We build and refit flat grain sheds for port and inland terminals, where loaders now clear the floor and crush grain.
We want a reclaim gantry with a bucket wheel that travels along the shed and empties it onto our belt.

1. Reclaim 300 t/h of grain at 750 kg/m³.
2. Run on 400 V three-phase, 125 A, from our festoon at the head wall, with about 53 kW of motors.
3. Run on our two rails, 28,495 mm apart. The head rail is 43 kg/m, its top 140 mm above the floor. The tail rail is a 50 mm flat bar on a wall ledge, its top at 1,320 mm. The gauge is true to 20 mm; the shed sees -10 to +40 °C.
4. Clear a strip at least 23 m wide and leave no more than 120 mm of grain.
5. Grain buries the rails; the machine must clear its own way.
6. Cross a 90 m shed within 20 minutes.
7. Discharge no higher than 900 mm above the floor. Our belt lies low, centred 845 mm outside the head rail, with skirts 700 mm apart and 350 mm high.
8. Add no more than 0.5% broken grain.
9. The shed is dust zone 21; surfaces stay below 125 °C.
10. Nobody is inside during running, but emergency stops must be in reach along both long sides.
11. Fitters come down from our walkway, 6,600 mm above the floor at the head wall, to the top of the bridge.
12. Empty mass at most 32 t. No delivered piece longer than 20.5 m or wider than 4.5 m.
13. Twelve machines a year, at a cost of about 195,000 euros each.
14. The maker is a heavy fabricator with machining, cutting, forming, welding and paint shops; foundries, forges, gear cutters, moulders and heat treaters are nearby.

**Design reasoning**

## What 300 t/h asks for

300 t/h is 83 kg/s. The wheel must dig that, lift it over the bridge and drop it anywhere along the span, and a conveyor must bring it to the head. The rails fix a half gantry: a leg on the floor rail, none at the ledge.

For strength I take 23 t spread (structure, conveyor and 4 t of grain) and 6 t of trolley and wheel at the worst place. With the trolley at one end, that end carries 23/2 + 5.7 = 17.2 t, or 169 kN.

## Getting grain past the girder

| Choice | Alternative | Why it loses |
|---|---|---|
| Hubless wheel round the girder | Hubbed wheel beside it | Its centre hangs 2.9 m out: 3 t × 9.81 × 2.9 = 85 kN m of constant tipping |
| Scraper chain in the girder | Belt | Loaded anywhere, it needs skirts and idlers along the whole span, in explosive dust |
| Thin-web box, about 8.5 t in webs and chords | Two HEB 1000 beams | 2 × 314 kg/m × 30 m = 18.8 t before any trough |
| Rack for traverse | Driven wheels only | Half of 6 t at 0.2 friction grips 5.9 kN; I want 15 kN |
| Bolted chain as pin gear | Cut ring gear, 3.8 m | A large special gear does not suit the cost aim |

The wheel's bore is 3,600 mm, round girder, trolley and hopper. Six buckets have lips at both ends, so it digs either way. Fixed ring chutes close the rising buckets until they reach the hopper. At 135 kg a bucket and 7.2 rpm, full buckets give 6 × 7.2 × 60 × 135 = 350 t/h.

## A 30 m girder that is also the trough

Two 6 mm webs, 1,250 deep and 960 apart, carry four 180 × 140 box chords with 10 mm walls in the middle. Mid-span moment is 226 kN × 28.5/8 + 59 kN × 28.5/4 = 1,225 kN m. Over 760 mm between chords, and 11,500 mm² in a pair, that is 140 MPa in S355, ignoring the webs. The trolley's share of it, 48 MPa, comes and goes with each crossing, so fatigue at the chords' butt welds has to be worked out before release.

With I about 10 × 10⁹ mm⁴ for the full section, the two loads sag it 32 + 14 = 46 mm. The buckets clear the floor by about 90 mm unloaded, so some 45 mm remains at mid-span.

Splices 5,800 mm from each end leave a middle section of 18.4 m for the road. The ring is 4,020 mm across and travels whole; with buckets it would be 4.6 m, so they bolt on.

## Holding a wheel without a hub

Rolled races run on four roller sets. At 34 kN m peak, digging and pinion forces add about 30 kN sideways to 29 kN of weight. An upper set carries (29 + 30)/√2 = 42 kN, or 21 kN a tyre, against 32 kN rated. Jack screws centre the ring; track rollers guide it sideways.

## Staying on the rails

Wheels stand 900 mm apart at the head and 540 at the tail. If the tail took all 34 kN m, its weight with the trough empty still holds 149 × 0.27 = 40 kN m. The 120 mm treads let the span float 120 − (70 + 50)/2 = 60 mm either way, against 20 mm of gauge error, 9 mm of heat, 16 mm by which the wheels spread as the loaded girder sags (0.005 rad × 3.2 m) and 4 mm by which the head wheels stand askew at half a degree, where the drives stop (450 mm × 0.0087). The tail bogie swivels 1.2° on a king pin to follow its rail. Sweeper discs run ahead of both ends, their cutters 15 mm above the rail.

## Five motions

| Motion | Needs | Has |
|---|---|---|
| Wheel | 5.6 kN m to hold the rising grain | 21 kN m from two 9.2 kW units, capped at 20 kN m; 6.3 kN left at the lips |
| Conveyor | 38 kN of grain × 0.5, plus 3 kN for chain: 22 kN | 13 kN m / 0.461 m = 28 kN |
| Traverse | Under 1 kN rolling, plus cutting | 15 kN at the pinion |
| Travel, loaded end | 8.7 kN digging at the wheel's torque cap + 1.7 rolling | 20 kN motor; grip 84 kN × 0.2 = 17 kN while both wheels share the weight and the trough is full; 15 kN when it is empty |
| Sweepers | Unknown in packed grain | 410 N m / 0.41 m = 1 kN each |

The conveyor's torque limiter slips at 24 kN m, or 52 kN of pull; the M224 chain breaks at 224 kN. The 100 mm shafts turn in outside flange bearings, and take-up screws tension the chain.

## Pieces and processes

Twelve a year pays for no casting patterns or moulds. Plate is cut and long members are sawn, then welded.

| Pieces | Material | Process and what it asks |
|---|---|---|
| Webs, frames, leg, trolley | S355 | Laser or saw; flat shapes, tapped holes |
| Chords, runways, ties | S355 | Sawn stock; chords and runways butt-welded end to end |
| Races, ring bands | S355 | Flat bar rolled to half hoops |
| Chute, ladder, landing, trays | S235 | Cut, folded or bent |
| Lips, cutters, sprockets, wheel pinions | Wear steel 450 HB | Profile-cut, no gear cutting |
| Rail wheels, shafts | 42CrMo4 | Cut or turned, ground; flanges bolted to the wheels |
| Rack | C45 | Sawn, teeth cut; nine lengths |
| Flights | Static-dissipative acetal | Cut from sheet |
| Trough liners | Static-dissipative HDPE | Sawn; screwed at one end, free to grow |
| Seals, wipers | NBR | Cut from sheet |

Gearmotors, bearings, chains, locking assemblies, tyres, track rollers and electrics are bought.

## Power, cables and stops

The festoon ends at a clamp and inlet box by the head. A sealed cabinet holds the starters and inverters. The sweepers have plain starters, which cost less than inverters. Tail cables lie in a tray and duct on one web; the trolley's run in an energy chain on the other. Pull cords and buttons open two contactors, and the brakes close.

## Erection and service

1. Stand carriage and bogie on the rails; bolt on the leg.
2. Splice the girder; fit liners, shafts and chain with flights.
3. Lower on the trolley, pass the wheel over the tail end, then fit guide rollers and pin chain.
4. Lower the bridge; fit king pin, braces, chute, landing, ladder and cabinet.

Flights unbolt singly, the tyred rollers slide off their shafts, the landing unbolts from over the head sprocket, and a bolted head wall lets the liners out.

## Check against the brief

1. 300 t/h: 350 t/h with full buckets; real fill to be tested. The trough's bed is about 240 mm deep over 140 mm flights, so its flow needs the same test.
2. Supply: met; 53.1 kW of motors, 113 A.
3. Rails: met. Gauge and heat: met, with 60 mm of float against the 49 mm that they take together with full sag and skew; 100 mm treads would miss that by 9 mm. The travel cams are 94 mm wide, so that the tail's switches stay over them.
4. Strip: met, 25.6 m of traverse. Floor layer: about 90 mm near the rails, met; loaded sag to be measured.
5. Buried rails: to be tested.
6. 90 m: met, 15 minutes at 6 m/min. The rails are drawn for 2 m of travel only; the stops and cams go to the shed's ends.
7. Outlet: met, 800 mm. The head travel motor lies under one corner of it, 160 mm lower, where grain would strike it; a deflector at 40° sheds the grain past it onto the belt, and the motor's cable runs beside the outlet. Belt: met across, with a 590 mm outlet centred 845 mm outside the rail, between skirts 700 mm apart. The cable hangs to 420 mm, so the buyer must say how high the skirts' tops stand.
8. Breakage: to be tested; plastic flights on plastic liners serve it.
9. Dust: motors, cabinet, boxes and stops are specified Ex tb, T125 °C; sensors, encoders and beacon are Ex ta or tb with the same temperature limit. Plain acetal and HDPE would hold a static charge, so flights and liners are of static-dissipative grades, earthed through their bolts and screws, which cost more. The charge that stays on them is to be tested. The conveyor's shaft bearings trip at 60 °C; the heat of the other bearings, the tyres and the sweepers' cutters is still to be worked out.
10. Stops: met, by cords on both sides from 3.0 to 28.6 m, and at the head by buttons on both sides. The cabinet's and its neighbour's serve one side only, so the leg carries another on the far side. The door interlock that keeps people out isn't in the model yet.
11. Access: met by a caged ladder, top rung at 6,580 mm, and a landing at its foot with rails 1,100 mm high. The landing is 1,020 mm long and so ends before the trolley's reach, 1.1 m from the head end. Beyond it the girder top has no guard rail, and a harness line along it can't work: at foot height it stops no fall within the 3 m to the floor, and higher up it crosses the hopper. There, fitters must work from a lifting platform on the cleared floor; whether the buyer has one stays open.
12. Mass: 28 t estimated, to be weighed. Pieces: met, 18.4 m and 4.02 m.
13. Cost: not costed. Sawn and cut steel, the pin chain and plain sweeper starters serve it.

Travel grip sets a cap on wheel torque. At the full 34 kN m the lips pull with 14.8 kN; at the tail this acts 1.2 m below the rail and can take 14.8 × 1.2 / 0.54 = 33 kN off the driven wheel, which leaves 8 to 10 kN of grip, and the head falls short by 1 to 2 kN when the trough is empty. The inverter therefore caps the wheel at 20 kN m, or 8.7 kN at the lips. That takes 19 kN off the tail's driven wheel, and with the trough empty (75 − 19) × 0.2 = 11 kN of grip stands against 8.7 + 1.7 = 10.4 kN. That spares 0.6 kN on an assumed 0.2, without the sweepers' push, so it isn't shown to hold. Friction on a dusty rail must be measured, and the cap lowered or the second wheels driven to suit.

## Open points

- To be tested: bucket fill and trough flow, buried rails and the grip on them, loaded sag, broken grain and static charge.
- To be worked out: fatigue at the chords' butt welds, and the heat of the other bearings, the tyres and the sweepers' cutters.
- To be added to the model: the door interlock, in the stop circuit.
- To be settled with the buyer: the height of the skirts' tops, and a lifting platform.
- To be weighed and costed: the whole machine.

design.py (build123d, millimetres) builds the pieces and their assembly, and ends with product, the parts list, where each made piece names the folder of its shop programs. Its other words: bodies: what moves as one, the first standing still; joins: how the copies of a body hold; joints: a tree, each at 0 in the pose drawn; stops: copies that meet at the end of a range; couples: gears, screws, belts and cables; cables: drawn only; order: each copy with the way it comes from, and how far; show: about six seconds of the product at work; stands: false if it is held, hung or bolted down; mounted: what a wall, door or bench holds; carries: the load of its use; yearly: how many are made in a year; spec: the ratings, loads, sizes and flows of such a product; drives: what moves each axis; tools: tool points with their payload. Part 1 of 6:

FILE: design.py
"""Grain shed reclaim gantry: a hubless bucket wheel rides round a girder that holds a scraper conveyor.

x runs from the head (ladder and chute) to the tail, y along the shed, z up from the floor.
"""

from collections import defaultdict, namedtuple
from contextlib import contextmanager
from math import acos, asin, atan2, cos, degrees, hypot, pi, radians, sin, sqrt, tan

from build123d import *


Section = namedtuple("Section", "w h wall r", defaults=(0, 0))
Key = namedtuple("Key", "w h shaft_depth hub_depth length")
Bearing = namedtuple("Bearing", "bore side holes hole_d flange boss_d boss_h ring_d height screw pilot_d", defaults=(0,))
Hub = namedtuple("Hub", "bore flange_d flange_t boss_d length spigot_d spigot_h bolt_r thread bolts", defaults=(0, 0, 0, 0, 0))
Lock = namedtuple("Lock", "bore d length screw screws")
Motor = namedtuple("Motor", "d length flange_d rotor_d shaft_d cowl")
Gear = namedtuple("Gear", "motor ratio bore half above width lug offset", defaults=(None, 0))

# ---- Standard parts
HEXAGON = {6: (10, 4, 5.2), 8: (13, 5.3, 6.8), 10: (16, 6.4, 8.4), 12: (18, 7.5, 10.8), 16: (24, 10, 14.8), 18: (24, 0, 4), 20: (30, 12.5, 18), 24: (36, 15, 21.5)}  # ISO 4017 and 4032: flats, head, nut
CLEAR = {5: 5.5, 6: 6.6, 8: 9, 10: 11, 12: 14, 16: 18, 20: 22, 24: 26}
KEYS = {60: Key(18, 11, 7, 4.4, 160), 80: Key(22, 14, 9, 5.4, 160), 90: Key(25, 14, 9, 5.4, 140), 100: Key(28, 16, 10, 6.4, 320)}  # DIN 6885 A in the gearboxes, by shaft
HUB_KEY_L = 125
UCF212 = Bearing(60, 175, 143, 19, 20, 135, 48, 76, 69, 10)
UCF216 = Bearing(80, 208, 165, 23, 22, 170, 58, 98, 83, 12)
UCF220 = Bearing(100, 265, 210, 27, 28, 220, 70, 124, 108, 12)
RING_INSET = 4  # of their inner rings, from the flange's face
ROLLER_UNIT = Bearing(90, 230, 187, 23, 25, 195, 60, 110, 85, 12, 190)  # piloted flange unit with a spherical roller bearing 22218
PILOT_H, RING_REACH = 18, 25  # how far its pilot and its inner ring stand behind its flange
TROLLEY_LOCK, WHEEL_LOCK, SPROCKET_LOCK = Lock(80, 120, 50, 10, 8), Lock(90, 130, 96, 12, 11), Lock(100, 145, 112, 14, 10)  # keyless locking assemblies
FOLLOWER_D, FOLLOWER_W, FOLLOWER_CORE, STUD_D, STUD_L, STUD_THREAD_L = 72, 29, 44, 24, 49.5, 25  # track roller KR 72, in a seat reamed 24 H7
STUD_WASHER, THIN_NUT_H = (60, 8, 25), 12  # DIN 6340 and ISO 4035
SMALL_SHAFT, TROLLEY_AXLE_D, AXLE_D, CONVEYOR_SHAFT = UCF212.bore, UCF216.bore, ROLLER_UNIT.bore, UCF220.bore
SLIP = 0.02  # shafts are ground g6, so that bearings, gearboxes and hubs slide on
PRESS = 0.08
SQUEEZE = 0.5  # rubber is drawn so far into what it presses on
RETAINER_D, RETAINER_T, RETAINER_THREAD = 80, 8, (16, 32)  # closes each shaft end that carries a hub
SET_SCREW_D, SET_SCREW_L = 12, 20  # ISO 4026, one in each keyed hub and support roller
LEAD_IN, BEVEL = 1, 8
PLAY, TORCH_PLAY, WELD_PLAY = 0.5, 1, 2  # at laser-cut faces, at plasma-cut faces, between weldments

# ---- Girder: thicknesses of plates
LENGTH, END_BAY, MID_BAY = 30000, 5800, 4600
HALF, WEB_T, WEB_BOTTOM, WEB_TOP = 480, 6, 1730, 2980
OUTER, WEB_H, END_WEB = HALF + WEB_T, WEB_TOP - WEB_BOTTOM, END_BAY / 2
END_CHORD, MID_CHORD = Section(140, 180, 8, 20), Section(140, 180, 10, 20)  # walls
TOP_CHORD_Z, LOW_CHORD_Z = 2780, 2020
CHORD_Y, CHORD_FACE, CHORD_TOP = OUTER + END_CHORD.w / 2, OUTER + END_CHORD.w, TOP_CHORD_Z + END_CHORD.h / 2
LOW_CHORD_START, PALE_CHORD_END, LOW_CHORD_END, CAP_T = 1000, 28600, 29200, 4
BELLY, BELLY_START = Section(20, 90), 3750
RUNWAY, RUNWAY_Y, RUNWAY_START = Section(40, 50), 530, 500
RUNWAY_TOP = CHORD_TOP + RUNWAY.h
TIE, TIE_XS = Section(90, 90, 6, 12), [1005 + 1215 * k for k in range(24)]
FLOOR, FLOOR_START = Section(2 * HALF, 6), 900
CONDUIT_Z, CONDUIT_D = WEB_BOTTOM + TIE.h / 2, 70  # cables cross the girder in the first and the last tie
FLOOR_Z = WEB_BOTTOM + TIE.h
FLOOR_TOP = FLOOR_Z + FLOOR.h
LINER_SCREW_YS = (-300, -150, 150, 300)
LINER, LINER_GAP, LINER_SCREW_AT, LINER_SINK = Section(690, 10), 16, 75, 13.5  # screwed at its leading end only, so that it can grow
LINER_MITRE, LINER_SCARF = 10, 45  # a flight is on the next liner before it leaves the last, and meets a ramp
TROUGH, TROUGH_LEAN = Section(3, 370), 20
WEAR_STRIP = Section(4, 180)
FRAME_XS, FRAME_T, FRAME_Z, FRAME_BAR, FRAME_TIP, FRAME_R = [1830 + 2400 * k for k in range(12)], 10, 2200, 160, 20, 60
RETURN_RAIL, RETURN_STRIP, RETURN_START, RAIL_STRIPS, STRIP_SCREW_AT = Section(30, 60, 4, 6), Section(30, 10), 1700, 4, 220
RAMP_FOLD, RAMP_TIP = (120, (-10, 30), 250), 12  # lifts the chain onto the return rail and centres it
SPLICE_W, SPLICE_H, SPLICE_T, SPLICE_Z = 240, 420, 25, 2440
SPLICE_X, SPLICE_ROWS = 60, (-150, -50, 50, 150)
RIB_XS, RIB_T, RIB_H, RIB_W = [1640 + 800 * k for k in range(34)], 8, 340, 14
RIB_Z = LOW_CHORD_Z + END_CHORD.h / 2
PEG_XS, PEG_D, PEG_L, PEG_Z, PEG_PAD = [1330 + 800 * k for k in range(18)], 30, 155, 2540, (50, 100)
TRAY, TRAY_Z, TRAY_START, TRAY_L = Section(120, 60, 3), 2220, 1300, 4700
TRAY_HOLE, TRAY_HOLE_PITCH = 25, 100
DUCT, DUCT_L = Section(120, 60, 3, 6), 4420
TRAY_Y, DUCT_START = OUTER + RIB_W + TRAY.w / 2, TRAY_START + 2 * TRAY_L
DUCT_END = DUCT_START + 4 * DUCT_L
GUARD_FOLD = (40, (180, 165), 300)
TRAY_END_H = 420
LOOP_TROUGH, LOOP_START, LOOP_L, LOOP_TROUGHS, GLIDE_BAR = Section(120, 120, 3), 1800, 4400, 6, Section(15, 5)  # guides the trolley's energy chain
CARRIER, CARRIER_END_L, CARRIER_SPARE, CARRIER_SAG = Section(110, 50, 3), 200, 750, 1500  # the energy chain
ANCHOR, ANCHOR_BOLTS, TOW_PLATE_W = (200, 100, 8), [(-60, 0), (60, 0)], 180
STOP_L, STOP_H, STOP_T = 160, 90, 25

# ---- End boxes
BOX_L, BOX_Z, BOX_T, LID_T, BASE_T, DIAPHRAGM_Y = 370, 2200, 8, 15, 20, 230
BOX_H = WEB_TOP - LID_T - BOX_Z - BASE_T
BOX_RIB, CORNER_LUG, CORNER_LUG_HOLE = Section(20, 10), 70, 25
TAIL_BOX, TAIL_CHAMFER = LENGTH - BOX_L, 380
TAIL_PAN_FOLD = (140, (45, 10), 532)
HOOD_Z, HOOD_TOP, HOOD_REACH, HOOD_SLOPE, HOOD_T = 2110, 2470, 255, 13, 4
HOOD_SIDE_T, HOOD_LAP, HOOD_BOLT_Y, HOOD_BOLT_ZS = 6, 60, 445, (2260, 2430)
CLEAT, WALL_BOLTS = Section(30, 12), (930, 360)
HOOD_FOLD = (246, (HOOD_SLOPE - 90, 6), 290)
KING_D, KING_CAP_D, KING_CAP_T, KING_BOLT_R = 100, 220, 25, 85
SLIDE_PAD, SLIDE_PAD_Y, SLIDE_PAD_SCREWS = (300, 100, 10), 270, (240, 50)  # the tail box rests on two
SADDLE_L, SADDLE_W, SADDLE_TOP = 356, 660, BOX_Z - SLIDE_PAD[2]
KING_SLEEVE_D, KING_SLEEVE_L, KING_BUSH_D, KING_BUSH_L, KEEPER = 160, 170, 105, 60, (150, 60, 20)  # bushes ISO 3547
KING_L = WEB_TOP - SADDLE_TOP + BASE_T + KING_SLEEVE_L + LID_T + WELD_PLAY
SKEW_STOP, SKEW_STOP_L, SKEW_SENSOR_Y = Section(60, 30), 150, 150
SKEW = degrees(asin(BOX_L / hypot(SADDLE_L, SADDLE_W)) - atan2(SADDLE_L, SADDLE_W))  # the bogie swivels until a corner of its saddle meets a stop

# ---- Scraper conveyor
PITCH, SPROCKET_TEETH, RUN_LINKS = 160, 18, 175  # ISO 1977 chain M224
ROLLER_D, CHAIN_INNER, LINK_H, LINK_T = 42, 43, 60, 8  # small rollers, so that the return rail guides the links
SPROCKET_R = PITCH / 2 / sin(pi / SPROCKET_TEETH)
SPROCKET_TIP, SPROCKET_T, POCKET_PLAY, TOOTH_RELIEF = 488, 30, 0.04 * PITCH, (20, 15)  # ISO 1977 for unmachined teeth; relief: height, angle
HEAD_SHAFT_X, SHAFT_Z = 970, 2370
TAIL_SHAFT_X = HEAD_SHAFT_X + RUN_LINKS * PITCH
RETURN_TOP = SHAFT_Z + SPROCKET_R - ROLLER_D / 2
FLIGHT_W, FLIGHT_H, FLIGHT_T, FLIGHT_NOTCH, FLIGHT_LINKS = 600, 140, 15, 40, 4
CHAIN_FACE, CHAIN_WING, FLIGHT_BOLTS = CHAIN_INNER / 2 + 2 * LINK_T, 140, [(-150, 0), (150, 0)]  # attachments behind the flights
SPROCKET_HUB = Hub(SPROCKET_LOCK.d, 270, 25, 205, 100, 180, 20, 115, 16, 12)
SLIDE_L, SLIDE_H, SLIDE_T, SLOT_L, SLOT_H = 440, 350, 30, 270, 130  # the tail shaft moves 85 each way: more than two links
GUIDE, GUIDE_L = Section(40, 40, 6), 600
BLOCK, BLOCK_L, BLOCK_AT = Section(60, 60), 40, 170
TAKE_UP_LUG, LUG_W, LUG_H, LUG_T, ROD_L = 430, 100, 90, 20, 400
PAD_D, PAD_T = 260, 15
POST_PAD, SLIDE_STOP = (400, 160, PAD_T), Section(40, 30)
SLIDE_FACE = OUTER + SLIDE_T

# ---- Gearmotors: ratings and ratios
IEC100, IEC132, IEC180 = Motor(200, 270, 250, 100, 28, 130), Motor(310, 480, 300, 150, 38, 180), Motor(360, 560, 350, 190, 48, 140)
TRAVEL_GEAR = Gear(IEC100, 300, AXLE_D, 150, 320, 160, (0, 350), 200)
TRAVERSE_GEAR = Gear(IEC100, 100, TROLLEY_AXLE_D, 125, 450, 200, (-200, 170))
WHEEL_GEAR = Gear(IEC132, 20, 60, 150, 310, 230)
CONVEYOR_GEAR = Gear(IEC180, 117, 100, 230, 500, 360, (310, 350))
SWEEPER_GEAR = Gear(IEC100, 30, 60, 100, 410, 180)
LOW_SWEEPER_GEAR = SWEEPER_GEAR._replace(motor=IEC100._replace(cowl=90), above=320)  # fits under the hoods at the tail
CASE_WALL, GEAR_LUG_T, FIN_H, TERMINAL_H = 12, 25, 16, 80
BRAKE_H, ROTOR_TAIL, CLAMP_RING = 50, 80, 20
FOOT_W, FOOT_T, FOOT_BOLTS = 420, 20, (370, 170)
GEAR_FLANGE, GEAR_FLANGE_T, GEAR_FLANGE_BOLTS = 290, 15, 250
RAIN_CAP_D, RAIN_CAP_H, ADAPTER = 330, 100, (340, 340, 15)
POST_D, POST_L, TETHER, TETHER_POST_D = 60, 115, 170, 25
REACTION_POST_D, REACTION_PIN_D, ARM_BUSH_D, ARM_EYE_D, ARM_EYE_L = 120, 70, 110, 150, 80  # the conveyor's torque arm has a rubber bush
POST_THREAD, TETHER_THREAD, ENCODER_THREAD = (20, 32), (8, 18), (10, 20)  # diameter, depth
AXLE_END = POST_L  # how far a shaft stands out from the face that its bearing is bolted to

# ---- Track, carriage and bogie
HEAD_X, TAIL_X = 1320, LENGTH - BOX_L / 2
RAIL_H, RAIL_HEAD, RAIL_FOOT, RAIL_WEB = 140, 70, 114, 14.5  # 43 kg/m rail
TAIL_RAIL_TOP, TAIL_RAIL = 1320, (-2250, 2400)  # lies on a ledge of the shed's wall
FLAT_RAIL = Section(50, 50, r=3)
HEAD_RAIL = (-650, TAIL_RAIL[1])
TRAVEL = [-150, 1900]  # what one length of each rail allows
RAIL_WHEEL_D, TREAD = 400, 120  # on the two rails the span floats 60 either way, for sag, heat, skew and the gauge's error
FLANGE_D, FLANGE_T, FLANGE_BOLT_R, FLANK_ANGLE, FLANGE_TIP = 450, 20, 145, 10, 4  # flanges bolted on
SPACER_D, SPACER_RIM, SPACER_RECESS = 150, 25, 15
BEAM_HALF, BEAM_T, BEAM_BOTTOM, LOBE_BOTTOM, NOTCH_TOP = 150, 20, 220, 70, 330  # heights above the rail
BEAM_FACE = BEAM_HALF + BEAM_T
HEAD_AXLE_Y, HEAD_TOP, HEAD_KNEE, HEAD_SHOULDER, SHOULDER_TOP, HEAD_GEAR_Y = 450, 720, 650, 1200, 540, 1400
TAIL_AXLE_Y, TAIL_GEAR_Y = 270, 560
TAIL_TOP = SADDLE_TOP - BASE_T - TAIL_RAIL_TOP
COVER_T, DIAPHRAGM_H = 10, 280
HATCH, HATCH_AT, HATCH_LAP = (300, 240, 6), 290, 30
# Buffers and limit switches stand out beside each rail, so that their stops and cams lie outside the sweepers' circle
OUTRIGGER_X, OUTRIGGER_Z, OUTRIGGER_HALF, OUTRIGGER_ROOT = 430, 120, 100, 300
TRACK_STOP, TRACK_STOP_TOP, STOP_BASE, STOP_ANCHORS = Section(100, 60), 170, (480, 300, 20), (400, 220)
SEAT_L, SEAT_W, SEAT_BOLTS = 520, 1200, (450, 340, 2, 4)
LEG_L, LEG_W, LEG_T, LEG_WEB_Y = 360, 1160, 15, 400
LEG_Z = RAIL_H + HEAD_TOP + 2 * BASE_T
LEG_H = WEB_BOTTOM - 2 * BASE_T - LEG_Z
LEG_GUSSET_X = 100
BRACE_D, BRACE_WALL, BRACE_R, BRACE_RUN, BRACE_RISE, BRACE_Y = 89, 8, 180, 920, 180, 535

# ---- Sweepers: sizes along the shaft, from the middle of the gear case
SWEEPER_Z, END_PLATE_D, END_PLATE_T = 425, 460, 15
HOUSING_D, HOUSING_WALL, HOUSING_L, NOSE_T, SHAFT_HOLE, HOUSING_RIBS = 426, 8, 350, 20, 80, 4
HOUSING_AT = SWEEPER_GEAR.width / 2 + END_PLATE_T
SMALL_HUB = Hub(SMALL_SHAFT, 200, 20, 110, 130, 100, 10, 80, 12, 6)
DISC_AT = HOUSING_AT + HOUSING_L + NOSE_T + UCF212.height + SMALL_HUB.length  # the hub bears on the bearing's inner ring
DISC_D, DISC_T, DISC_TEETH, DISC_RING_D, DISC_RING_T = 760, 12, 6, 220, 8
DISC_HOLES = ((90, 275), (60, 170))  # diameter, radius of their circle
CUTTER_L, CUTTER_H, CUTTER_T, CUTTER_R = 230, 60, 20, 350
BLADE_L, BLADE_H, BLADE_R = 240, 60, 240
SWEEPER_SHAFT = (-SWEEPER_GEAR.width / 2 - CLAMP_RING, DISC_AT + SMALL_HUB.spigot_h)

# ---- Chute
CHUTE_X, CHUTE_L, CHUTE_W, CHUTE_T, CHUTE_R = 180, 780, 940, 4, 6
CHUTE_JOINT, CHUTE_OUTLET, OUTLET_L = 1360, 800, 590
RIM, SIDE_RIM, RIM_T = 45, 55, 10
CHUTE_H, OUTLET_H = WEB_BOTTOM - CHUTE_JOINT - 3 * RIM_T, CHUTE_JOINT - CHUTE_OUTLET - 2 * RIM_T
CHUTE_FOLD = (CHUTE_W - CHUTE_T - CHUTE_R, (90, CHUTE_R), CHUTE_L - 2 * CHUTE_T - CHUTE_R)
CHUTE_BOLTS = [(x, s * (CHUTE_W / 2 + SIDE_RIM - 20)) for s in (-1, 1) for x in (-300, -100, 100, 300)]
OUTLET_LEAN = degrees(atan2(CHUTE_L - OUTLET_L, OUTLET_H))
OUTLET_SLOPE_L, LEVEL_SENSOR = 571, (380, 200)
DEFLECTOR_AT, DEFLECTOR_W, DEFLECTOR_FOLD = (600, -520), 360, (45, (-40, CHUTE_R), 290)  # keeps the grain off the travel motor
SIGN_W, SIGN_H, SIGN_Z = 170, 150, 1410

# ---- Ladder
STILE, STILE_X, STILE_Y, STILE_L, CROOK_R, CROOK_LEG = Section(40, 40, 4, 6), 40, 270, 3835, 120, 100
LADDER_FOOT = (310, 80, 15)
LADDER_BOLT_XS = (-60, 60)
RUNG_D, RUNG_ZS = 25, [3280 + 300 * k for k in range(12)]
HOOP, HOOP_LEG, HOOP_ZS = Section(6, 50), 190, [4640 + 715 * k for k in range(4)]
BATTEN, BATTEN_ZS = Section(6, 100), [3900, *HOOP_ZS[:3]]
STRAP, STRAP_ANGLES = Section(5, 40), (-55, 0, 55)
LANDING, LANDING_NOTCH, LANDING_T = (1020, 2 * OUTER), (325, 640), 10  # ends before the trolley's reach; the notch goes round the ladder's feet
LANDING_START, LANDING_LEG, LANDING_HALF = 20, 580, 400  # its rails run round the tail end in a half circle
LANDING_RAIL, LANDING_RAIL_ZS, TOE_STRIP = Section(10, 50), (575, 1075), Section(6, 100)
LANDING_POST, LANDING_POST_XS = Section(15, 60), (60, 580)
LANDING_BOLTS = [(x, s * 450) for s in (-1, 1) for x in (150, 320)]

# ---- Bucket wheel: x from its middle, angles from +y toward +z
WHEEL_X, WHEEL_Z, WHEEL_R, WHEEL_PHASE, BUCKETS = 16730, 2400, 2300, 4.5, 6
BUCKET_HALF, RING_T, RING_R = 400, 20, 2010
RACE, RACE_R = Section(20, 150), 1800  # the races overlap the ring chute and the hopper walls
RING_BORE, RING_FACE = RACE_R + RACE.w, BUCKET_HALF + RING_T
BAND, BAND_XS = Section(12, 60), (-160, 0, 160)
CROSS_BAR, BAR_ANGLES = Section(60, 80, 5, 10), (15, 30, 45)
BACK_T, BACK_ARC, BACK_FLAT, SIDE_T, SIDE_ANGLE = 6, 20, 100, 8, 12.5
BACK_FOLD = (BACK_FLAT, (BACK_ARC, WHEEL_R - BACK_T), BACK_FLAT)
SHIM = (50, 680, 2)  # takes up what the welded ring is off in width
BUCKET_FACE = BUCKET_HALF - SHIM[2]
BUCKET_BOLT_R, BUCKET_BOLT_ANGLES = 1975, (-9, 9)
DIVIDER_R, DIVIDER_TAB, DIVIDER_TAB_XS = RING_BORE + 2, 40, (-175, 175)  # the tabs are plug-welded in the bucket's back
TAB_SLOT = (BACK_T + 2 * PLAY, DIVIDER_TAB + 2 * PLAY)
WIPER_T, WIPER_BOLT_R, WIPER_BOLT_XS = 8, 1870, (-230, -80, 80, 230)
LIP_T, LIP_H, LIP_LAP, LIP_TEETH, LIP_BOLT_XS, TOOTH_H = 12, 220, 90, 7, (-280, 0, 280), 80
SIDE_LIP_L, SIDE_LIP_H, SIDE_LIP_R, SIDE_LIP_LAP = 260, 160, 2155, 50
SIDE_CUTTER_L, SIDE_CUTTER_R, SIDE_CUTTER_T = 340, 2150, 6
SIDE_CUTTER_FOLD = (70, (90, 18), 110, (90, 18), 70)
PINS, PIN_PITCH, PIN_D, PIN_INNER, PIN_PLATE, PIN_CHAIN_W = 120, 100, 29, 32, Section(50, 6), 72  # ISO 1977 hollow-pin chain MC112
PIN_R = PIN_PITCH / 2 / sin(pi / PINS)
PINION_TEETH, PINION_TIP, PINION_T, PIN_PLAY, ROOT_PLAY = 12, 222, 20, 3, 9  # the play takes the welded ring's run-out and the tyres' squeeze
PINION_DISTANCE = PIN_R * (1 - PINION_TEETH / PINS)
PINION_AT = -RING_FACE - (PIN_CHAIN_W + PINION_T) / 2

# ---- Trolley: x from the middle of the wheel
TRAVERSE = [-14100, 11500]
CHASSIS_X, CHASSIS_HALF, CHASSIS_Y, CHASSIS_T, CHASSIS_BOTTOM, CHASSIS_TOP = -160, 1200, 650, 20, 2920, 3340
CHASSIS_FACE = CHASSIS_Y + CHASSIS_T
AXLE_X, TROLLEY_WHEEL_D, TROLLEY_WHEEL_W = 920, 240, 60
AXLE_Z = RUNWAY_TOP + TROLLEY_WHEEL_D / 2
EAR_W, EAR_BOTTOM, EAR_XS = 180, 2575, (-400, 1110)  # from the middle of the chassis
ROLLER_GAP, GUIDE_GAP, THROW = 2, 1, 5  # an eccentric sets each track roller to its gap at the tightest place of chord or ring
SLEEVE_D, SLEEVE_L, SLEEVE_FLANGE_D, SLEEVE_FLANGE_T, SLEEVE_PLAY, HOOK_HOLE = 40, LUG_T - 1, 60, 8, 0.2, (4, 6)
HOLD_DOWN_Z = TOP_CHORD_Z - END_CHORD.h / 2 - FOLLOWER_D / 2 - ROLLER_GAP
BUSH_D, BUSH_L, BUSH_FLANGE_D, BUSH_FLANGE_T, BUSH_BOLT_R, BUSH_STEPS = 56, 70, 145, 15, 58, 12
BUSH_SPIGOT_D = 84  # the roller comes out through the spigot's hole
ROLLER_LUG_L, ROLLER_LUG_W, ROLLER_LUG_EDGE, ROLLER_LUG_HOLE, ROLLER_LUG_Z = 100, 90, 32, 55, 2835
SIDE_ROLLER_Y, FORK_L = CHORD_FACE + FOLLOWER_D / 2 + ROLLER_GAP, 80
BUFFER_D, BUFFER_L, BUFFER_Z, BUFFER_LUG, BUFFER_LUG_Z = 63, 63, 2975, (155, 140, 25), 2940
MODULE, RACK_PINION_TEETH, RACK_TEETH, RACKS, BACKLASH = 6, 40, 153, 9, 0.5
RACK, RACK_Y, RACK_LEAD = Section(50, 54), 591, 757  # RACK_LEAD: whole teeth between its start and the pinion
RACK_L = RACK_TEETH * MODULE * pi
RACK_PAD, RACK_PAD_L, RACK_BOLT_ZS = Section(16, 40), 60, [RACK_L * (k + 0.5) / 5 for k in range(5)]
RACK_BOLT_Y = RACK_PAD.h / 2 - RUNWAY.h
BRUSH_D, BRUSH_H, BRUSH_STUD, BRUSH_X, BRUSH_LUG = 60, 60, 25, 190, (85, 50, 10)
DECK_BEAM, DECK_FRONT, DECK_HALF, DECK_T, DECK_HOLE = Section(80, 120, 5, 10), -1390, 1000, 6, (340, 420)
DECK_TOP = CHASSIS_TOP + DECK_BEAM.h + DECK_T
DECK_SLOT, DECK_SLOT_AT = (100, 20), (-1000, 450)
FRAME_HALF, CHEEK_T, WALL_T, CHEEK_R = 270, 20, 8, 1786
CHEEK_FACE = FRAME_HALF + CHEEK_T
CHEEK_FOOT, CHEEK_RIB_R = [(1400, 100), (1400, -480)], 1690
CHEEK_WINDOW = [(790, 320), (1560, 320), (1360, 800), (790, 800)]
RING_CHUTE, RING_CHUTE_T = (-50, 55), 6  # closes the rising buckets
RING_CHUTE_FOLD = (((RING_CHUTE[1] - RING_CHUTE[0]) / 2, CHEEK_R),)
SEAL_R, SEAL_T, SEAL_STRIP, SEAL_HOLE, SEAL_BOLT_ANGLES = 1752, 4, Section(32, 4), 7.5, range(-48, 55, 8)  # closes the gap between ring chute and race
HOPPER_Y, HOPPER_Z, HOPPER_T = 380, 3000, 6
HOPPER_FOLD = (80, (40, 10), 1004.2)  # ends against the underside of the ring chute
SKIRT_H, SKIRT_T, SKIRT_STRIP, SKIRT_BOLT_XS, SKIRT_BOLT_Z = 140, 8, Section(40, 6), (-200, 0, 200), 30
SUPPORT_ANGLES, SUPPORT_D, SUPPORT_CORE_D, SUPPORT_W, SUPPORT_AT = (45, -15), 300, 240, 110, 308
SUPPORT_R, TYRE_CHAMFER = RACE_R - SUPPORT_D / 2, 5
SUPPORT_CORE = Hub(SMALL_SHAFT, SUPPORT_CORE_D, SUPPORT_W, 110, SUPPORT_W + 30)
JACK_BLOCK, JACK_BLOCK_L, JACK_L, JACK_GAP, JACK_TRAVEL, NUT_PLATE_T = Section(32, 60), 30, 80, 20, 20, 15
GUIDE_ANGLES, GUIDE_LUG_L, GUIDE_LUG_W, GUIDE_LUG_R = (36, -36), 220, 120, 1764
GUIDE_LUG_HOLE = RING_FACE + FOLLOWER_D / 2 + GUIDE_GAP - CHEEK_FACE
DRIVE_X, DRIVE_Y, STAND_T, STAND_W, GUSSET = -1260, 820, 20, 300, 300
STAND_X = PINION_AT - SMALL_HUB.length - UCF212.height - STAND_T  # the pinion's hub bears on the bearing's inner ring
DRIVE_Z = WHEEL_Z + sqrt(PINION_DISTANCE**2 - DRIVE_Y**2)
PEDESTAL = Section(200, 300, 8, 16)
PEDESTAL_TOP = DRIVE_Z - WHEEL_GEAR.half - FOOT_T
ARM, ARM_X, ARM_Z, ARM_END = Section(50, 50, 4, 6), -790, 2625, 630
ARM_L = DECK_HALF - DECK_BEAM.w / 2 - ARM.w / 2 - ARM_END

# ---- Electrics
CABINET, CABINET_X, CABINET_Z, CABINET_WALL = (1200, 800, 300), 2200, 1700, 2
HANGER, CABINET_BOLTS, PANEL = Section(60, 20), (1080, 680), (1140, 740, 6)
GLAND_XS, GLAND_DEPTH, GLAND_WALL = [-510 + 60 * k for k in range(18)], 240, 8
GLANDS = {0: 10, 1: 10, 2: 22, 5: 14, 7: 14, 9: 14, 10: 14, 11: 14, 12: 12, 13: 12, 14: 14, 15: 24, 16: 14, 17: 12}  # the cable that each grips
EARTH_BOSS_D, EARTH_BOSS_L, EARTH_LUG, HANDLE_AT = 60, 30, (45, 18, 4), (-440, 220)
JUNCTION, TAB, TAB_T = (240, 120, 90), 20, 5
ENCODER_D, ENCODER_H, DOOR_BUTTON = 58, 55, (-450, -200)
COOLER, COOLER_AT, COOLER_PORT, COOLER_RIM, GASKET_T = (400, 600, 200), (200, 0), 200, 30, 3
SENSOR_D, SENSOR_L, SENSOR_LUG, SENSOR_HOLE = 18, 80, (90, 50, 8), 62
SENSOR_ARM_HOLE = round(PIN_R) - GUIDE_LUG_R
TRAVEL_SWITCH_YS, PILE_SENSOR_Z, JUNCTION_X = (-35, 35), 2800, -520  # the first switch over a cam slows and homes, the second stops
BEACON_D, BEACON_H, BEACON_Y = 110, 140, -880
PROBE_L, PROBE_AT = 40, (0, -121)
MAINS_D, MAINS_AT, SUPPLY_BOX, SUPPLY_AT, FESTOON_AT, CLEAT_BLOCK = 30, (220, 80), (300, 200, 120), (500, 1900), (290, 2235), (80, 70, 60)
ROPE_SWITCH, ROPE_SWITCH_AT, ROPE_Z, ROPE_EYE, ROPE_EYE_XS = (200, 120, 90), (28700, 1830), 1880, (80, 100, 12), [3000 + 2850 * k for k in range(9)]
LIMIT_CAM, TRAVEL_CAM, SENSING_GAP = (300, 74, 20), (300, 94, 20), 6  # at the tail the travel switches float 35 either way
CAM_X, CAM_TOP = OUTRIGGER_X - (TRACK_STOP.w + TRAVEL_CAM[1]) / 2, 44  # the travel cams, from the middle of the rail's top
DEVICES = {  # width, height, depth
    "Isolator": (90, 110, 120), "Safety contactor": (70, 110, 150), "Terminal block": (150, 80, 70), "Power supply": (60, 110, 130),
    "Safety relay": (45, 100, 120), "Controller": (200, 100, 80), "Soft starter": (110, 200, 170), "Wheel inverter": (180, 280, 200),
    "Axis inverter": (90, 200, 170), "Sweeper starter": (45, 180, 130), "Earth bar": (24, 160, 50), "Control breaker": (36, 90, 80),
    "Thermistor relay": (45, 100, 120),
}
PANEL_LAYOUT = [
    ("Isolator", HANDLE_AT), ("Safety contactor", (-310, 220)), ("Safety contactor", (-200, 220)), ("Terminal block", (-40, 220)),
    ("Control breaker", (65, 220)), ("Power supply", (130, 220)), ("Safety relay", (200, 220)), ("Thermistor relay", (260, 220)), ("Controller", (400, 220)),
    ("Wheel inverter", (-390, -60)), ("Axis inverter", (-210, -60)), ("Axis inverter", (-90, -60)), ("Axis inverter", (30, -60)),
    *(("Sweeper starter", (110 + 55 * k, -60)) for k in range(4)), ("Soft starter", (390, -60)), ("Earth bar", (-530, -60)),
]


# ======== Shared features

X, Y, Z = Vector(1, 0, 0), Vector(0, 1, 0), Vector(0, 0, 1)
SIDES = (-1, 1)
STANDING = (Align.CENTER, Align.CENTER, Align.MIN)
HANGING = (Align.CENTER, Align.CENTER, Align.MAX)
UPRIGHT = (Align.CENTER, Align.MIN)
OUTWARD = (Align.MIN, Align.CENTER)


def polar(r, angle):
    return r * cos(radians(angle)), r * sin(radians(angle))


def circle_of(r, count, start=0):
    return [polar(r, start + 360 * k / count) for k in range(count)]


def grid(dx, dy, nx=2, ny=2, centre=(0, 0), angle=0):
    spots = [Vector(dx * (i - (nx - 1) / 2), dy * (j - (ny - 1) / 2)).rotate(Axis.Z, angle) for i in range(nx) for j in range(ny)]
    return [(centre[0] + p.X, centre[1] + p.Y) for p in spots]


def mirrored(points):
    """A half outline and its mirror image about x = 0."""
    return [*points, *((-x, y) for x, y in reversed(points))]


def outline(*points):
    """Adds the polygon through these corners to the open sketch."""
    turning = sum(a[0] * b[1] - a[1] * b[0] for a, b in zip(points, points[1:] + points[:1]))
    Polygon(*(points if turning > 0 else points[::-1]), align=None)


def holes(d, points):
    """Through holes along z in the open part."""
    with Locations(*points):
        Hole(d / 2)


def blind_thread(d, depth, place):
    """A tapped hole, with the drilled hole and its point below the thread."""
    pitch = {8: 1.25, 10: 1.5, 16: 2, 20: 2.5}[d]
    core, drilled = (d - pitch) / 2, depth + 3 * pitch
    with Locations(place):
        Cylinder(d / 2, depth, align=HANGING, mode=Mode.SUBTRACT)
        Cylinder(core, drilled, align=HANGING, mode=Mode.SUBTRACT)
    with Locations(place * Pos(0, 0, -drilled) * Rot(180, 0, 0)):
        Cone(core, 0, core / tan(radians(59)), align=STANDING, mode=Mode.SUBTRACT)


def keyway(bore):
    """A keyway through the bore of the open part, toward +x."""
    key = KEYS[bore]
    Box(bore / 2 + key.hub_depth, key.w, 1000, align=(Align.MIN, Align.CENTER, Align.CENTER), mode=Mode.SUBTRACT)


def countersinks(*spots):
    """For M6 countersunk screws, in the open part."""
    with Locations(*spots):
        CounterSinkHole(CLEAR[6] / 2, LINER_SINK / 2, counter_sink_angle=90)


def bar(section, length, drilled=()):
    """Flat bar or box tube along z; drilled: (diameter, place) of cross holes."""
    with BuildPart() as piece:
        with BuildSketch():
            if section.wall:
                RectangleRounded(section.w, section.h, section.r)
                RectangleRounded(section.w - 2 * section.wall, section.h - 2 * section.wall, section.r - section.wall, mode=Mode.SUBTRACT)
            else:
                Rectangle(section.w, section.h)
        extrude(amount=length)
        for d, place in drilled:
            holes(d, [place])
    return piece.part


def across_bar(x, z):
    """The place of a hole through a bar's thickness."""
    return Pos(x, 0, z) * Rot(-90, 0, 0)


def round_bar(d, length, bore=0):
    with BuildPart() as piece:
        Cylinder(d / 2, length, align=STANDING)
        if bore:
            Hole(bore / 2)
    return piece.part


def plate(w, h, t, drilled=(), align=Align.CENTER):
    """A rectangular plate on z = 0; drilled: (diameter, centres)."""
    with BuildPart() as piece:
        with BuildSketch():
            Rectangle(w, h, align=align)
        extrude(amount=t)
        for d, centres in drilled:
            holes(d, centres)
    return piece.part


def saw_teeth(length, height, teeth, depth):
    """Corners of the gaps between blunt teeth along the top of a strip."""
    pitch = length / teeth
    xs = [-length / 2 + k * pitch for k in range(teeth + 1)]
    return [[(x - pitch / 8, height - depth), (x + pitch / 8, height - depth), (x + pitch * 0.4, height), (x - pitch * 0.4, height)] for x in xs]


def toothed_strip(length, height, t, teeth, depth, drilled=()):
    """A cutting strip whose teeth point along +y and are bevelled at their tips."""
    with BuildPart() as piece:
        with BuildSketch(Plane.YZ):
            outline((0, 0), (height, 0), (height, t - BEVEL), (height - BEVEL, t), (0, t))
        extrude(amount=length / 2, both=True)
        with BuildSketch():
            for gap in saw_teeth(length, height, teeth, depth):
                outline(*gap)
        extrude(amount=t, mode=Mode.SUBTRACT)
        for d, centres in drilled:
            holes(d, centres)
    return piece.part


def fold_places(fold, t):
    """Where each flat (a length) and bend (angle, inside radius) of a folded sheet starts, and where the last ends.

    The sheet sets off along +x with its underside on z = 0; a positive angle folds up.
    """
    places = [Location()]
    for step in fold:
        if isinstance(step, tuple):
            angle, radius = step
            centre = radius + t if angle > 0 else -radius
            places.append(places[-1] * Pos(0, 0, centre) * Rot(0, -angle, 0) * Pos(0, 0, -centre))
        else:
            places.append(places[-1] * Pos(step, 0, 0))
    return places


def fold_section(fold, t):
    """The section of a folded sheet, in the xz plane."""
    places = fold_places(fold, t)

    def spot(place, z):
        p = (place * Pos(0, 0, z)).position
        return p.X, p.Z

    with BuildSketch(Plane.XZ) as section:
        with BuildLine():
            for step, start, end in zip(fold, places, places[1:]):
                for z in (0, t):
                    if isinstance(step, tuple):
                        middle = start * fold_places([(step[0] / 2, step[1])], t)[1]
                        ThreePointArc(spot(start, z), spot(middle, z), spot(end, z))
                    else:
                        Line(spot(start, z), spot(end, z))
            for place in (places[0], places[-1]):
                Line(spot(place, 0), spot(place, t))
        make_face()
    return section.sketch


def folded(fold, t, width, drilled=()):
    """A folded sheet; drilled: (diameter, number of the flat, centres on that flat)."""
    section = fold_section(fold, t)
    with BuildPart() as piece:
        extrude(section, amount=width / 2, both=True)
        for d, flat, centres in drilled:
            with Locations(*[fold_places(fold, t)[flat] * Pos(x, y, t / 2) for x, y in centres]):
                Hole(d / 2, t)
    return piece.part


def half_ring(section, inner):
    """Half a hoop of flat bar, about z."""
    with BuildPart() as piece:
        with BuildSketch(Plane.XZ), Locations((inner + section.w / 2, 0)):
            Rectangle(section.w, section.h)
        revolve(axis=Axis.Z, revolution_arc=180)
    return piece.part


def u_bend(section, radius, leg):
    """A bar bent to a U in the xy plane, with its ends on y = 0."""
    with BuildPart() as piece:
        with BuildLine():
            Line((radius, 0), (radius, leg))
            CenterArc((0, leg), radius, 0, 180)
            Line((-radius, leg), (-radius, 0))
        with BuildSketch(Plane.XZ), Locations((radius, 0)):
            if section.wall:
                RectangleRounded(section.w, section.h, section.r)
                RectangleRounded(section.w - 2 * section.wall, section.h - 2 * section.wall, section.r - section.wall, mode=Mode.SUBTRACT)
            else:
                Rectangle(section.w, section.h)
        sweep()
    return piece.part


def keyseats(d, hubs, gearbox):
    """(middle, length) of a shaft's keyseats."""
    return [(z, HUB_KEY_L) for z in hubs] + [(gearbox, KEYS[d].length)] * (gearbox is not None)


def shaft(d, start, end, hubs=(), gearbox=None, threads=()):
    """A ground shaft along z, with keyseats toward +x; threads: in its upper end, then its lower."""
    key = KEYS[d]
    with BuildPart() as piece:
        with Locations((0, 0, start)):
            Cylinder((d - SLIP) / 2, end - start, align=STANDING)
        chamfer(piece.edges().filter_by(GeomType.CIRCLE), LEAD_IN)
        for z, length in keyseats(d, hubs, gearbox):
            with BuildSketch(Plane.YZ.offset(d / 2 - key.shaft_depth)), Locations((0, z)):
                SlotOverall(length, key.w, rotation=90)
            extrude(amount=key.h, mode=Mode.SUBTRACT)
        for size, place in zip(threads, (Pos(0, 0, end), Pos(0, 0, start) * Rot(180, 0, 0))):
            blind_thread(*size, place)
    return piece.part


def hub_bolts(size):
    return circle_of(size.bolt_r, size.bolts, 180 / size.bolts)


def hub(size):
    """A hub whose flange face lies on z = 0, with the spigot above it. A keyed one has a set screw toward +y."""
    with BuildPart() as piece:
        Cylinder(size.flange_d / 2, size.flange_t, align=HANGING)
        Cylinder(size.boss_d / 2, size.length, align=HANGING)
        Cylinder(size.spigot_d / 2, size.spigot_h, align=STANDING)
        Hole(size.bore / 2)
        ends = piece.edges().filter_by(GeomType.CIRCLE).group_by(Axis.Z)
        chamfer(ends[0] + ends[-1], LEAD_IN)
        holes(size.thread, hub_bolts(size))
        if size.bore in KEYS:
            keyway(size.bore)
            with Locations(set_screw_seat(size)):
                Hole(SET_SCREW_D / 2, size.boss_d / 2)
    return piece.part


def set_screw_seat(size):
    return Pos(0, size.boss_d / 2, -(size.length + size.flange_t) / 2) * Rot(-90, 0, 0)


def hub_middle(size):
    return (size.spigot_h - size.length) / 2


# ======== Girder


def splice_holes(x):
    return [(x, SPLICE_Z - WEB_BOTTOM + row) for row in SPLICE_ROWS]


def make_head_web():
    with BuildPart() as web:
        with BuildSketch():
            Rectangle(END_WEB, WEB_H, align=Align.MIN)
            Rectangle(CHUTE_X, BOX_Z - WEB_BOTTOM, align=Align.MIN, mode=Mode.SUBTRACT)
            with Locations((HEAD_SHAFT_X, SHAFT_Z - WEB_BOTTOM)):
                SlotOverall(SLOT_L, SLOT_H, mode=Mode.SUBTRACT)
        extrude(amount=WEB_T)
        holes(CONDUIT_D, [(TIE_XS[0], CONDUIT_Z - WEB_BOTTOM)])
    return web.part


def make_tail_web():
    """Its origin is at the tail end; the notch there clears the bogie and a sweeper motor."""
    notch = HOOD_TOP - WEB_BOTTOM
    with BuildPart() as web:
        with BuildSketch():
            outline((-END_WEB, 0), (-BOX_L - TAIL_CHAMFER, 0), (-BOX_L, TAIL_CHAMFER), (-BOX_L, notch), (0, notch), (0, WEB_H), (-END_WEB, WEB_H))
            with Locations((TAIL_SHAFT_X - LENGTH, SHAFT_Z - WEB_BOTTOM)):
                SlotOverall(SLOT_L, SLOT_H, mode=Mode.SUBTRACT)
        extrude(amount=WEB_T)
        holes(CONDUIT_D, [(TIE_XS[-1] - LENGTH, CONDUIT_Z - WEB_BOTTOM)])
    return web.part


def make_inner_web():
    return plate(END_WEB, WEB_H, WEB_T, [(CLEAR[20], splice_holes(SPLICE_X))], Align.MIN)


def make_splice_web():
    return plate(MID_BAY, WEB_H, WEB_T, [(CLEAR[20], splice_holes(SPLICE_X))], Align.MIN)


def make_middle_web():
    return plate(MID_BAY, WEB_H, WEB_T, align=Align.MIN)


def make_splice_plate():
    return plate(SPLICE_W, SPLICE_H, SPLICE_T, [(20, [(s * SPLICE_X, row) for s in SIDES for row in SPLICE_ROWS])])


def make_end_chord():
    return bar(END_CHORD, END_BAY - CAP_T)


def make_middle_chord():
    return bar(MID_CHORD, MID_BAY)


def make_head_low_chord():
    return bar(END_CHORD, END_BAY - LOW_CHORD_START)


def make_tail_low_chord():
    return bar(MID_CHORD, PALE_CHORD_END - (LENGTH - END_BAY))


def make_chord_stub():
    return bar(END_CHORD, LOW_CHORD_END - PALE_CHORD_END)


def make_chord_cap():
    with BuildPart() as cap:
        with BuildSketch():
            RectangleRounded(END_CHORD.w - END_CHORD.wall, END_CHORD.h - END_CHORD.wall, END_CHORD.r)
        extrude(amount=CAP_T)
        holes(8, [(0, 2 * END_CHORD.wall - END_CHORD.h / 2)])  # vent and drain
    return cap.part


def make_end_belly_bar():
    return bar(BELLY, END_BAY - BELLY_START)


def make_middle_belly_bar():
    return bar(BELLY, MID_BAY)


def make_end_runway():
    return bar(RUNWAY, END_BAY - RUNWAY_START)


def make_middle_runway():
    return bar(RUNWAY, MID_BAY)


def liner_screws(end):
    """(across, along) of the screws that follow a liner's mitred end."""
    return [(y, end - LINER_SCREW_AT + y * tan(radians(LINER_MITRE))) for y in LINER_SCREW_YS]


def floor(length):
    return bar(FLOOR, length, [(6, across_bar(*p)) for end in (length / 2, length) for p in liner_screws(end - LINER_GAP)])


def make_end_floor():
    return floor(END_BAY - FLOOR_START)


def make_middle_floor():
    return floor(MID_BAY)


def liner(length):
    mitre, scarf = LINER.w / 2 * tan(radians(LINER_MITRE)), LINER.h / 2 * tan(radians(LINER_SCARF))
    with BuildPart() as sheet:
        with BuildSketch(Plane.XZ.offset(LINER.h / 2)), Locations((0, scarf)):
            outline((-LINER.w / 2, -mitre), (LINER.w / 2, mitre), (LINER.w / 2, length + mitre), (-LINER.w / 2, length - mitre))
        extrude(amount=hypot(LINER.h, 2 * scarf), dir=Vector(0, LINER.h, -2 * scarf).normalized())
        countersinks(*[Pos(0, LINER.h / 2) * across_bar(*p) for p in liner_screws(length)])
    return sheet.part


def make_end_liner():
    return liner((END_BAY - FLOOR_START) / 2 - LINER_GAP)


def make_middle_liner():
    return liner(MID_BAY / 2 - LINER_GAP)


def make_end_trough_side():
    return bar(TROUGH, END_BAY - FLOOR_START)


def make_middle_trough_side():
    return bar(TROUGH, MID_BAY)


def make_end_wear_strip():
    return bar(WEAR_STRIP, END_BAY - RUNWAY_START)


def make_middle_wear_strip():
    return bar(WEAR_STRIP, MID_BAY)


def strip_screws(length):
    return [STRIP_SCREW_AT, length - STRIP_SCREW_AT]


def return_rail(length):
    """Its strips start a ramp's foot further on, so that the last bridges the next joint."""
    tube, strip = bar(RETURN_RAIL, length), length / RAIL_STRIPS
    with BuildPart() as piece:
        add(tube)
        with Locations(*[Pos(0, RETURN_RAIL.h / 2) * across_bar(0, RAMP_FOLD[0] + k * strip + z) for k in range(RAIL_STRIPS) for z in strip_screws(strip)]):
            Hole(3, 2 * RETURN_RAIL.wall)
    return piece.part


def make_end_return_rail():
    return return_rail(END_BAY - RETURN_START)


def make_middle_return_rail():
    return return_rail(MID_BAY)


def return_strip(length):
    with BuildPart() as strip:
        Box(RETURN_STRIP.w, RETURN_STRIP.h, length - WELD_PLAY, align=STANDING)
        countersinks(*[Pos(0, RETURN_STRIP.h / 2) * across_bar(0, z) for z in strip_screws(length)])
    return strip.part


def make_end_return_strip():
    return return_strip((END_BAY - RETURN_START) / RAIL_STRIPS)


def make_middle_return_strip():
    return return_strip(MID_BAY / RAIL_STRIPS)


def make_return_ramp():
    blank, half, run = folded(RAMP_FOLD, RETURN_STRIP.h, RETURN_STRIP.w), RETURN_STRIP.w / 2, RAMP_FOLD[2]
    with BuildPart() as ramp:
        add(blank)
        with BuildSketch(Plane(fold_places(RAMP_FOLD, RETURN_STRIP.h)[2])):
            for s in SIDES:
                outline((0, s * half), (run, s * RAMP_TIP / 2), (run, s * half))
        extrude(amount=RETURN_STRIP.h, mode=Mode.SUBTRACT)
    return ramp.part


def make_cross_tie():
    return bar(TIE, 2 * HALF)


def make_cross_frame():
    """Holds the top chords against the digging force, and carries the return rail on its middle post."""
    post, top = RETURN_TOP - RETURN_STRIP.h - RETURN_RAIL.h - FRAME_Z, CHORD_TOP - FRAME_Z
    notch, strip = top - WEAR_STRIP.h, HALF - WEAR_STRIP.w
    with BuildPart() as frame:
        with BuildSketch() as shape:
            rib = [(HALF, 0), (HALF, notch), (strip, notch), (strip, top), (HALF - FRAME_TIP, top), (HALF - FRAME_BAR, FRAME_BAR)]
            outline(*mirrored([*rib, (FRAME_R, FRAME_BAR), (RETURN_RAIL.w / 2, post)]))
            fillet(shape.vertices().group_by(Axis.Y)[1], FRAME_R)
        extrude(amount=FRAME_T)
    return frame.part


def make_web_rib():
    """Stiffens the web; its shelf carries a cable tray."""
    shelf = TRAY_Z - RIB_Z
    with BuildPart() as rib:
        with BuildSketch():
            outline((0, 0), (TRAY.w / 2, 0), (TRAY.w, shelf), (RIB_W, shelf), (RIB_W, RIB_H), (0, RIB_H))
        extrude(amount=RIB_T)
    return rib.part


def make_cable_peg():
    return round_bar(PEG_D, PEG_L)


def make_peg_pad():
    return plate(*PEG_PAD, WEB_T)  # spreads the load in the thin web


def channel(section, length, drilled=()):
    with BuildPart() as tray:
        with BuildSketch():
            Rectangle(section.w, section.h, align=UPRIGHT)
            with Locations((0, section.wall)):
                Rectangle(section.w - 2 * section.wall, section.h, align=UPRIGHT, mode=Mode.SUBTRACT)
        extrude(amount=length)
        for d, zs in drilled:
            holes(d, [across_bar(0, z) for z in zs])
    return tray.part


def make_cable_tray():
    return channel(TRAY, TRAY_L, [(TRAY_HOLE, range(TRAY_HOLE_PITCH, TRAY_L, TRAY_HOLE_PITCH))])


def make_loop_trough():
    return channel(LOOP_TROUGH, LOOP_L)


def make_glide_bar():
    """Carries the energy chain's upper run where there is no lower run under it."""
    return bar(GLIDE_BAR, LOOP_L)


def make_anchor_plate():
    return plate(*ANCHOR, [(8, ANCHOR_BOLTS)])


def make_cable_duct():
    return bar(DUCT, DUCT_L)


def make_duct_guard():
    return folded(GUARD_FOLD, DUCT.wall, DUCT.w)


def make_tray_end():
    return plate(END_CHORD.w, TRAY_END_H, RIB_T, [(TRAY.w * 0.8, [(TRAY_Y - OUTER, TRAY_Z + TRAY.h / 4 - RIB_Z)])], Align.MIN)


def make_trolley_stop():
    with BuildPart() as stop:
        with BuildSketch():
            outline((0, 0), (STOP_L, 0), (STOP_L, STOP_H / 4), (STOP_L / 4, STOP_H), (0, STOP_H))
        extrude(amount=STOP_T)
    return stop.part


def make_rack():
    """Along z, with its pitch line on y = 0 and half a tooth at each end."""
    gap, flank = (MODULE * pi / 2 + BACKLASH) / 2, tan(radians(20))
    with BuildPart() as rack:
        with BuildSketch(Plane.ZY):
            with Locations((0, MODULE - RACK.h)):
                Rectangle(RACK_L, RACK.h, align=Align.MIN)
            with Locations(*[((k + 0.5) * MODULE * pi, 0) for k in range(RACK_TEETH)]):
                Polygon(*mirrored([(gap - 1.25 * MODULE * flank, -1.25 * MODULE), (gap + MODULE * flank, MODULE)]), align=None, mode=Mode.SUBTRACT)
        extrude(amount=RACK.w / 2, both=True)
        holes(CLEAR[16], [Pos(0, RACK_BOLT_Y, z) * Rot(0, 90, 0) for z in RACK_BOLT_ZS])
    return rack.part


def make_rack_pad():
    """The racks are bolted to these, with their height set from the runway and their joints from a gauge rack."""
    return bar(RACK_PAD, RACK_PAD_L, [(16, Pos(0, 0, RACK_PAD_L / 2) * Rot(0, 90, 0))])


# ======== End boxes


def make_box_plate():
    return plate(2 * HALF, BOX_H, BOX_T, align=UPRIGHT)


def make_tail_box_plate():
    return plate(2 * HALF, BOX_H, BOX_T, [(CLEAR[6], [(s * HOOD_BOLT_Y, z - BOX_Z - BASE_T) for s in SIDES for z in HOOD_BOLT_ZS])], UPRIGHT)


def make_box_diaphragm():
    return plate(BOX_L - 2 * BOX_T, BOX_H, BOX_T, align=UPRIGHT)


def make_box_rib():
    return bar(BOX_RIB, BOX_H)


def make_side_rib():
    return bar(BOX_RIB, TOP_CHORD_Z - END_CHORD.h / 2 - BOX_Z)


def make_lid_rib():
    return bar(BOX_RIB, BOX_L)


def make_corner_lug():
    with BuildPart() as lug:
        with BuildSketch():
            Rectangle(CORNER_LUG, CORNER_LUG / 2, align=UPRIGHT)
            with Locations((0, CORNER_LUG / 2)):
                Circle(CORNER_LUG / 2)
        extrude(amount=LID_T)
        holes(CORNER_LUG_HOLE, [(0, CORNER_LUG / 2)])
    return lug.part


def make_head_box_base():
    return plate(BOX_L, 2 * HALF, BASE_T)

def make_tail_box_base():
    return plate(BOX_L, SADDLE_W, BASE_T, [(KING_D + PLAY, [(0, 0)])])


def make_head_lid():
    landing_bolts = [(x - BOX_L / 2, y) for x, y in LANDING_BOLTS]
    return plate(BOX_L, 2 * HALF, LID_T, [(12, [(STILE_X + CROOK_R + x - BOX_L / 2, s * STILE_Y) for s in SIDES for x in LADDER_BOLT_XS]), (12, landing_bolts)])


def make_tail_lid():
    return plate(BOX_L, 2 * HALF, LID_T, [(12, circle_of(KING_BOLT_R, 4, 45)), (KING_D + PLAY, [(0, 0)])])


def make_head_wall():
    """Comes off to draw the liners out or clear the chute."""
    return plate(2 * HALF - WELD_PLAY, BOX_Z - WEB_BOTTOM - WELD_PLAY, WEB_T, [(CLEAR[6], grid(*WALL_BOLTS))])


def make_wall_cleat():
    height = BOX_Z - WEB_BOTTOM
    return bar(CLEAT, height, [(6, across_bar(0, (height + s * WALL_BOLTS[1]) / 2)) for s in SIDES])


def make_tail_pan():
    return folded(TAIL_PAN_FOLD, FLOOR.h, FLOOR.w)


def make_hood_side():
    height = HOOD_TOP - WELD_PLAY - HOOD_Z
    with BuildPart() as side:
        with BuildSketch():
            outline((-HOOD_LAP, 0), (HOOD_REACH, 0), (HOOD_REACH, height - HOOD_REACH * tan(radians(HOOD_SLOPE))), (0, height), (-HOOD_LAP, height))
        extrude(amount=HOOD_SIDE_T)
        holes(6, [(HOOD_BOLT_Y - HALF, z - HOOD_Z) for z in HOOD_BOLT_ZS])
    return side.part


def make_hood_roof():
    return folded(HOOD_FOLD, HOOD_T, BOX_L - 2 * (BOX_T + HOOD_SIDE_T))


def make_king_pin():
    return shaft(KING_D, 0, KING_L, threads=[RETAINER_THREAD])


def make_king_pin_keeper():
    return plate(*KEEPER, [(CLEAR[16], [(0, 0)])])


def make_king_pin_cap():
    with BuildPart() as cap:
        Cylinder(KING_CAP_D / 2, KING_CAP_T, align=STANDING)
        holes(CLEAR[12], circle_of(KING_BOLT_R, 4, 45))
    return cap.part


def make_skew_stop():
    return bar(SKEW_STOP, SKEW_STOP_L)


# ======== Scraper conveyor


def chain_pins():
    """(x, z) of every pin from the head shaft: along the upper run, round the tail and back."""
    half, far = SPROCKET_TEETH // 2, RUN_LINKS * PITCH
    out = [(k * PITCH, SPROCKET_R) for k in range(RUN_LINKS)] + [(far + x, z) for x, z in (polar(SPROCKET_R, 90 - 180 * k / half) for k in range(half))]
    return out + [(far - x, -z) for x, z in out]


def links(pins):
    """The middle and slope of each link of a closed chain."""
    return [Pos((a[0] + b[0]) / 2, (a[1] + b[1]) / 2) * Rot(0, 0, degrees(atan2(b[1] - a[1], b[0] - a[0]))) for a, b in zip(pins, pins[1:] + pins[:1])]


def flight_places():
    """On the chain's wings; z points the way the chain runs, y out of its loop."""
    return [link * Pos(-FLIGHT_T / 2, 0) * Rot(0, 90, 0) for link in links(chain_pins())[2::FLIGHT_LINKS]]


def make_scraper_chain():
    wings = plate(2 * (CHAIN_FACE + CHAIN_WING), LINK_H, LINK_T, [(CLEAR[10], FLIGHT_BOLTS)]) - Box(2 * CHAIN_FACE, LINK_H, 2 * LINK_T)
    with BuildPart() as side:
        with BuildSketch():
            SlotCenterToCenter(PITCH, LINK_H)
        extrude(amount=LINK_T / 2, both=True)
    with BuildPart() as chain:
        for layer in (0, 1):
            with Locations(*[link * Pos(0, 0, s * (CHAIN_INNER / 2 + (1.5 - layer) * LINK_T)) for link in links(chain_pins())[layer::2] for s in SIDES]):
                add(side.part, clean=False)
        with Locations(*[at * Pos(0, 0, -LINK_T) for at in flight_places()]):
            add(wings, clean=False)
        with Locations(*chain_pins()):
            Cylinder(ROLLER_D / 2, CHAIN_INNER)
    return chain.part


def make_flight():
    """Straddles an outer link and is bolted to its wings; it slides on the liners without wearing them."""
    with BuildPart() as flight:
        with BuildSketch():
            Rectangle(FLIGHT_W, FLIGHT_H)
            with Locations((0, FLIGHT_NOTCH)):
                Rectangle(2 * (CHAIN_FACE + PLAY), FLIGHT_H, align=(Align.CENTER, Align.MAX), mode=Mode.SUBTRACT)
        extrude(amount=FLIGHT_T)
        holes(CLEAR[10], FLIGHT_BOLTS)
    return flight.part


def make_sprocket():
    seat, (height, angle) = ROLLER_D / 2 + TORCH_PLAY, TOOTH_RELIEF
    with BuildPart() as sprocket:
        with BuildSketch():
            Circle(SPROCKET_TIP)
            with PolarLocations(SPROCKET_R + TORCH_PLAY - PLAY / 2, SPROCKET_TEETH):  # the rollers lie on the roots, with play along the chain
                SlotCenterToCenter(POCKET_PLAY, 2 * seat, rotation=90, mode=Mode.SUBTRACT)
                x, y, _ = Vector(polar(seat, 115)) + Y * POCKET_PLAY / 2  # the flanks leave the seat at 25 degrees
                dx, dy = polar(LINK_H, 25)
                Polygon((x, -y), (x + dx, -y - dy), (x + dx, y + dy), (x, y), align=None, mode=Mode.SUBTRACT)
        extrude(amount=SPROCKET_T)
        with BuildSketch(Plane.XZ):
            for face, inward in ((0, 1), (SPROCKET_T, -1)):
                outline((SPROCKET_TIP - height, face), (SPROCKET_TIP + height, face), (SPROCKET_TIP + height, face + inward * 2 * height * tan(radians(angle))))
        revolve(axis=Axis.Z, mode=Mode.SUBTRACT)
        holes(SPROCKET_HUB.spigot_d + 2 * TORCH_PLAY, [(0, 0)])
        holes(CLEAR[16], hub_bolts(SPROCKET_HUB))
        holes(160, circle_of(270, 6))  # let grain through
    return sprocket.part


def make_sprocket_hub():
    return hub(SPROCKET_HUB)


CONVEYOR_GEAR_Y = CHORD_FACE + PAD_T + POST_L + CONVEYOR_GEAR.width / 2


def make_head_shaft():
    return shaft(CONVEYOR_SHAFT, -SLIDE_FACE - AXLE_END, CONVEYOR_GEAR_Y + CONVEYOR_GEAR.width / 2, gearbox=CONVEYOR_GEAR_Y)


def make_tail_shaft():
    return shaft(CONVEYOR_SHAFT, -SLIDE_FACE - AXLE_END, SLIDE_FACE + AXLE_END, threads=[ENCODER_THREAD])


def make_take_up_slide():
    return plate(SLIDE_L, SLIDE_H, SLIDE_T, [(24, grid(UCF220.holes, UCF220.holes)), (UCF220.ring_d - 4, [(0, 0)])])


def make_take_up_guide():
    with BuildPart() as guide:
        with BuildSketch():
            Rectangle(GUIDE.w, GUIDE.wall, align=Align.MIN)
            Rectangle(GUIDE.wall, GUIDE.h, align=Align.MIN)
        extrude(amount=GUIDE_L)
    return guide.part


def make_take_up_block():
    return bar(BLOCK, BLOCK_L, [(24, Pos())])
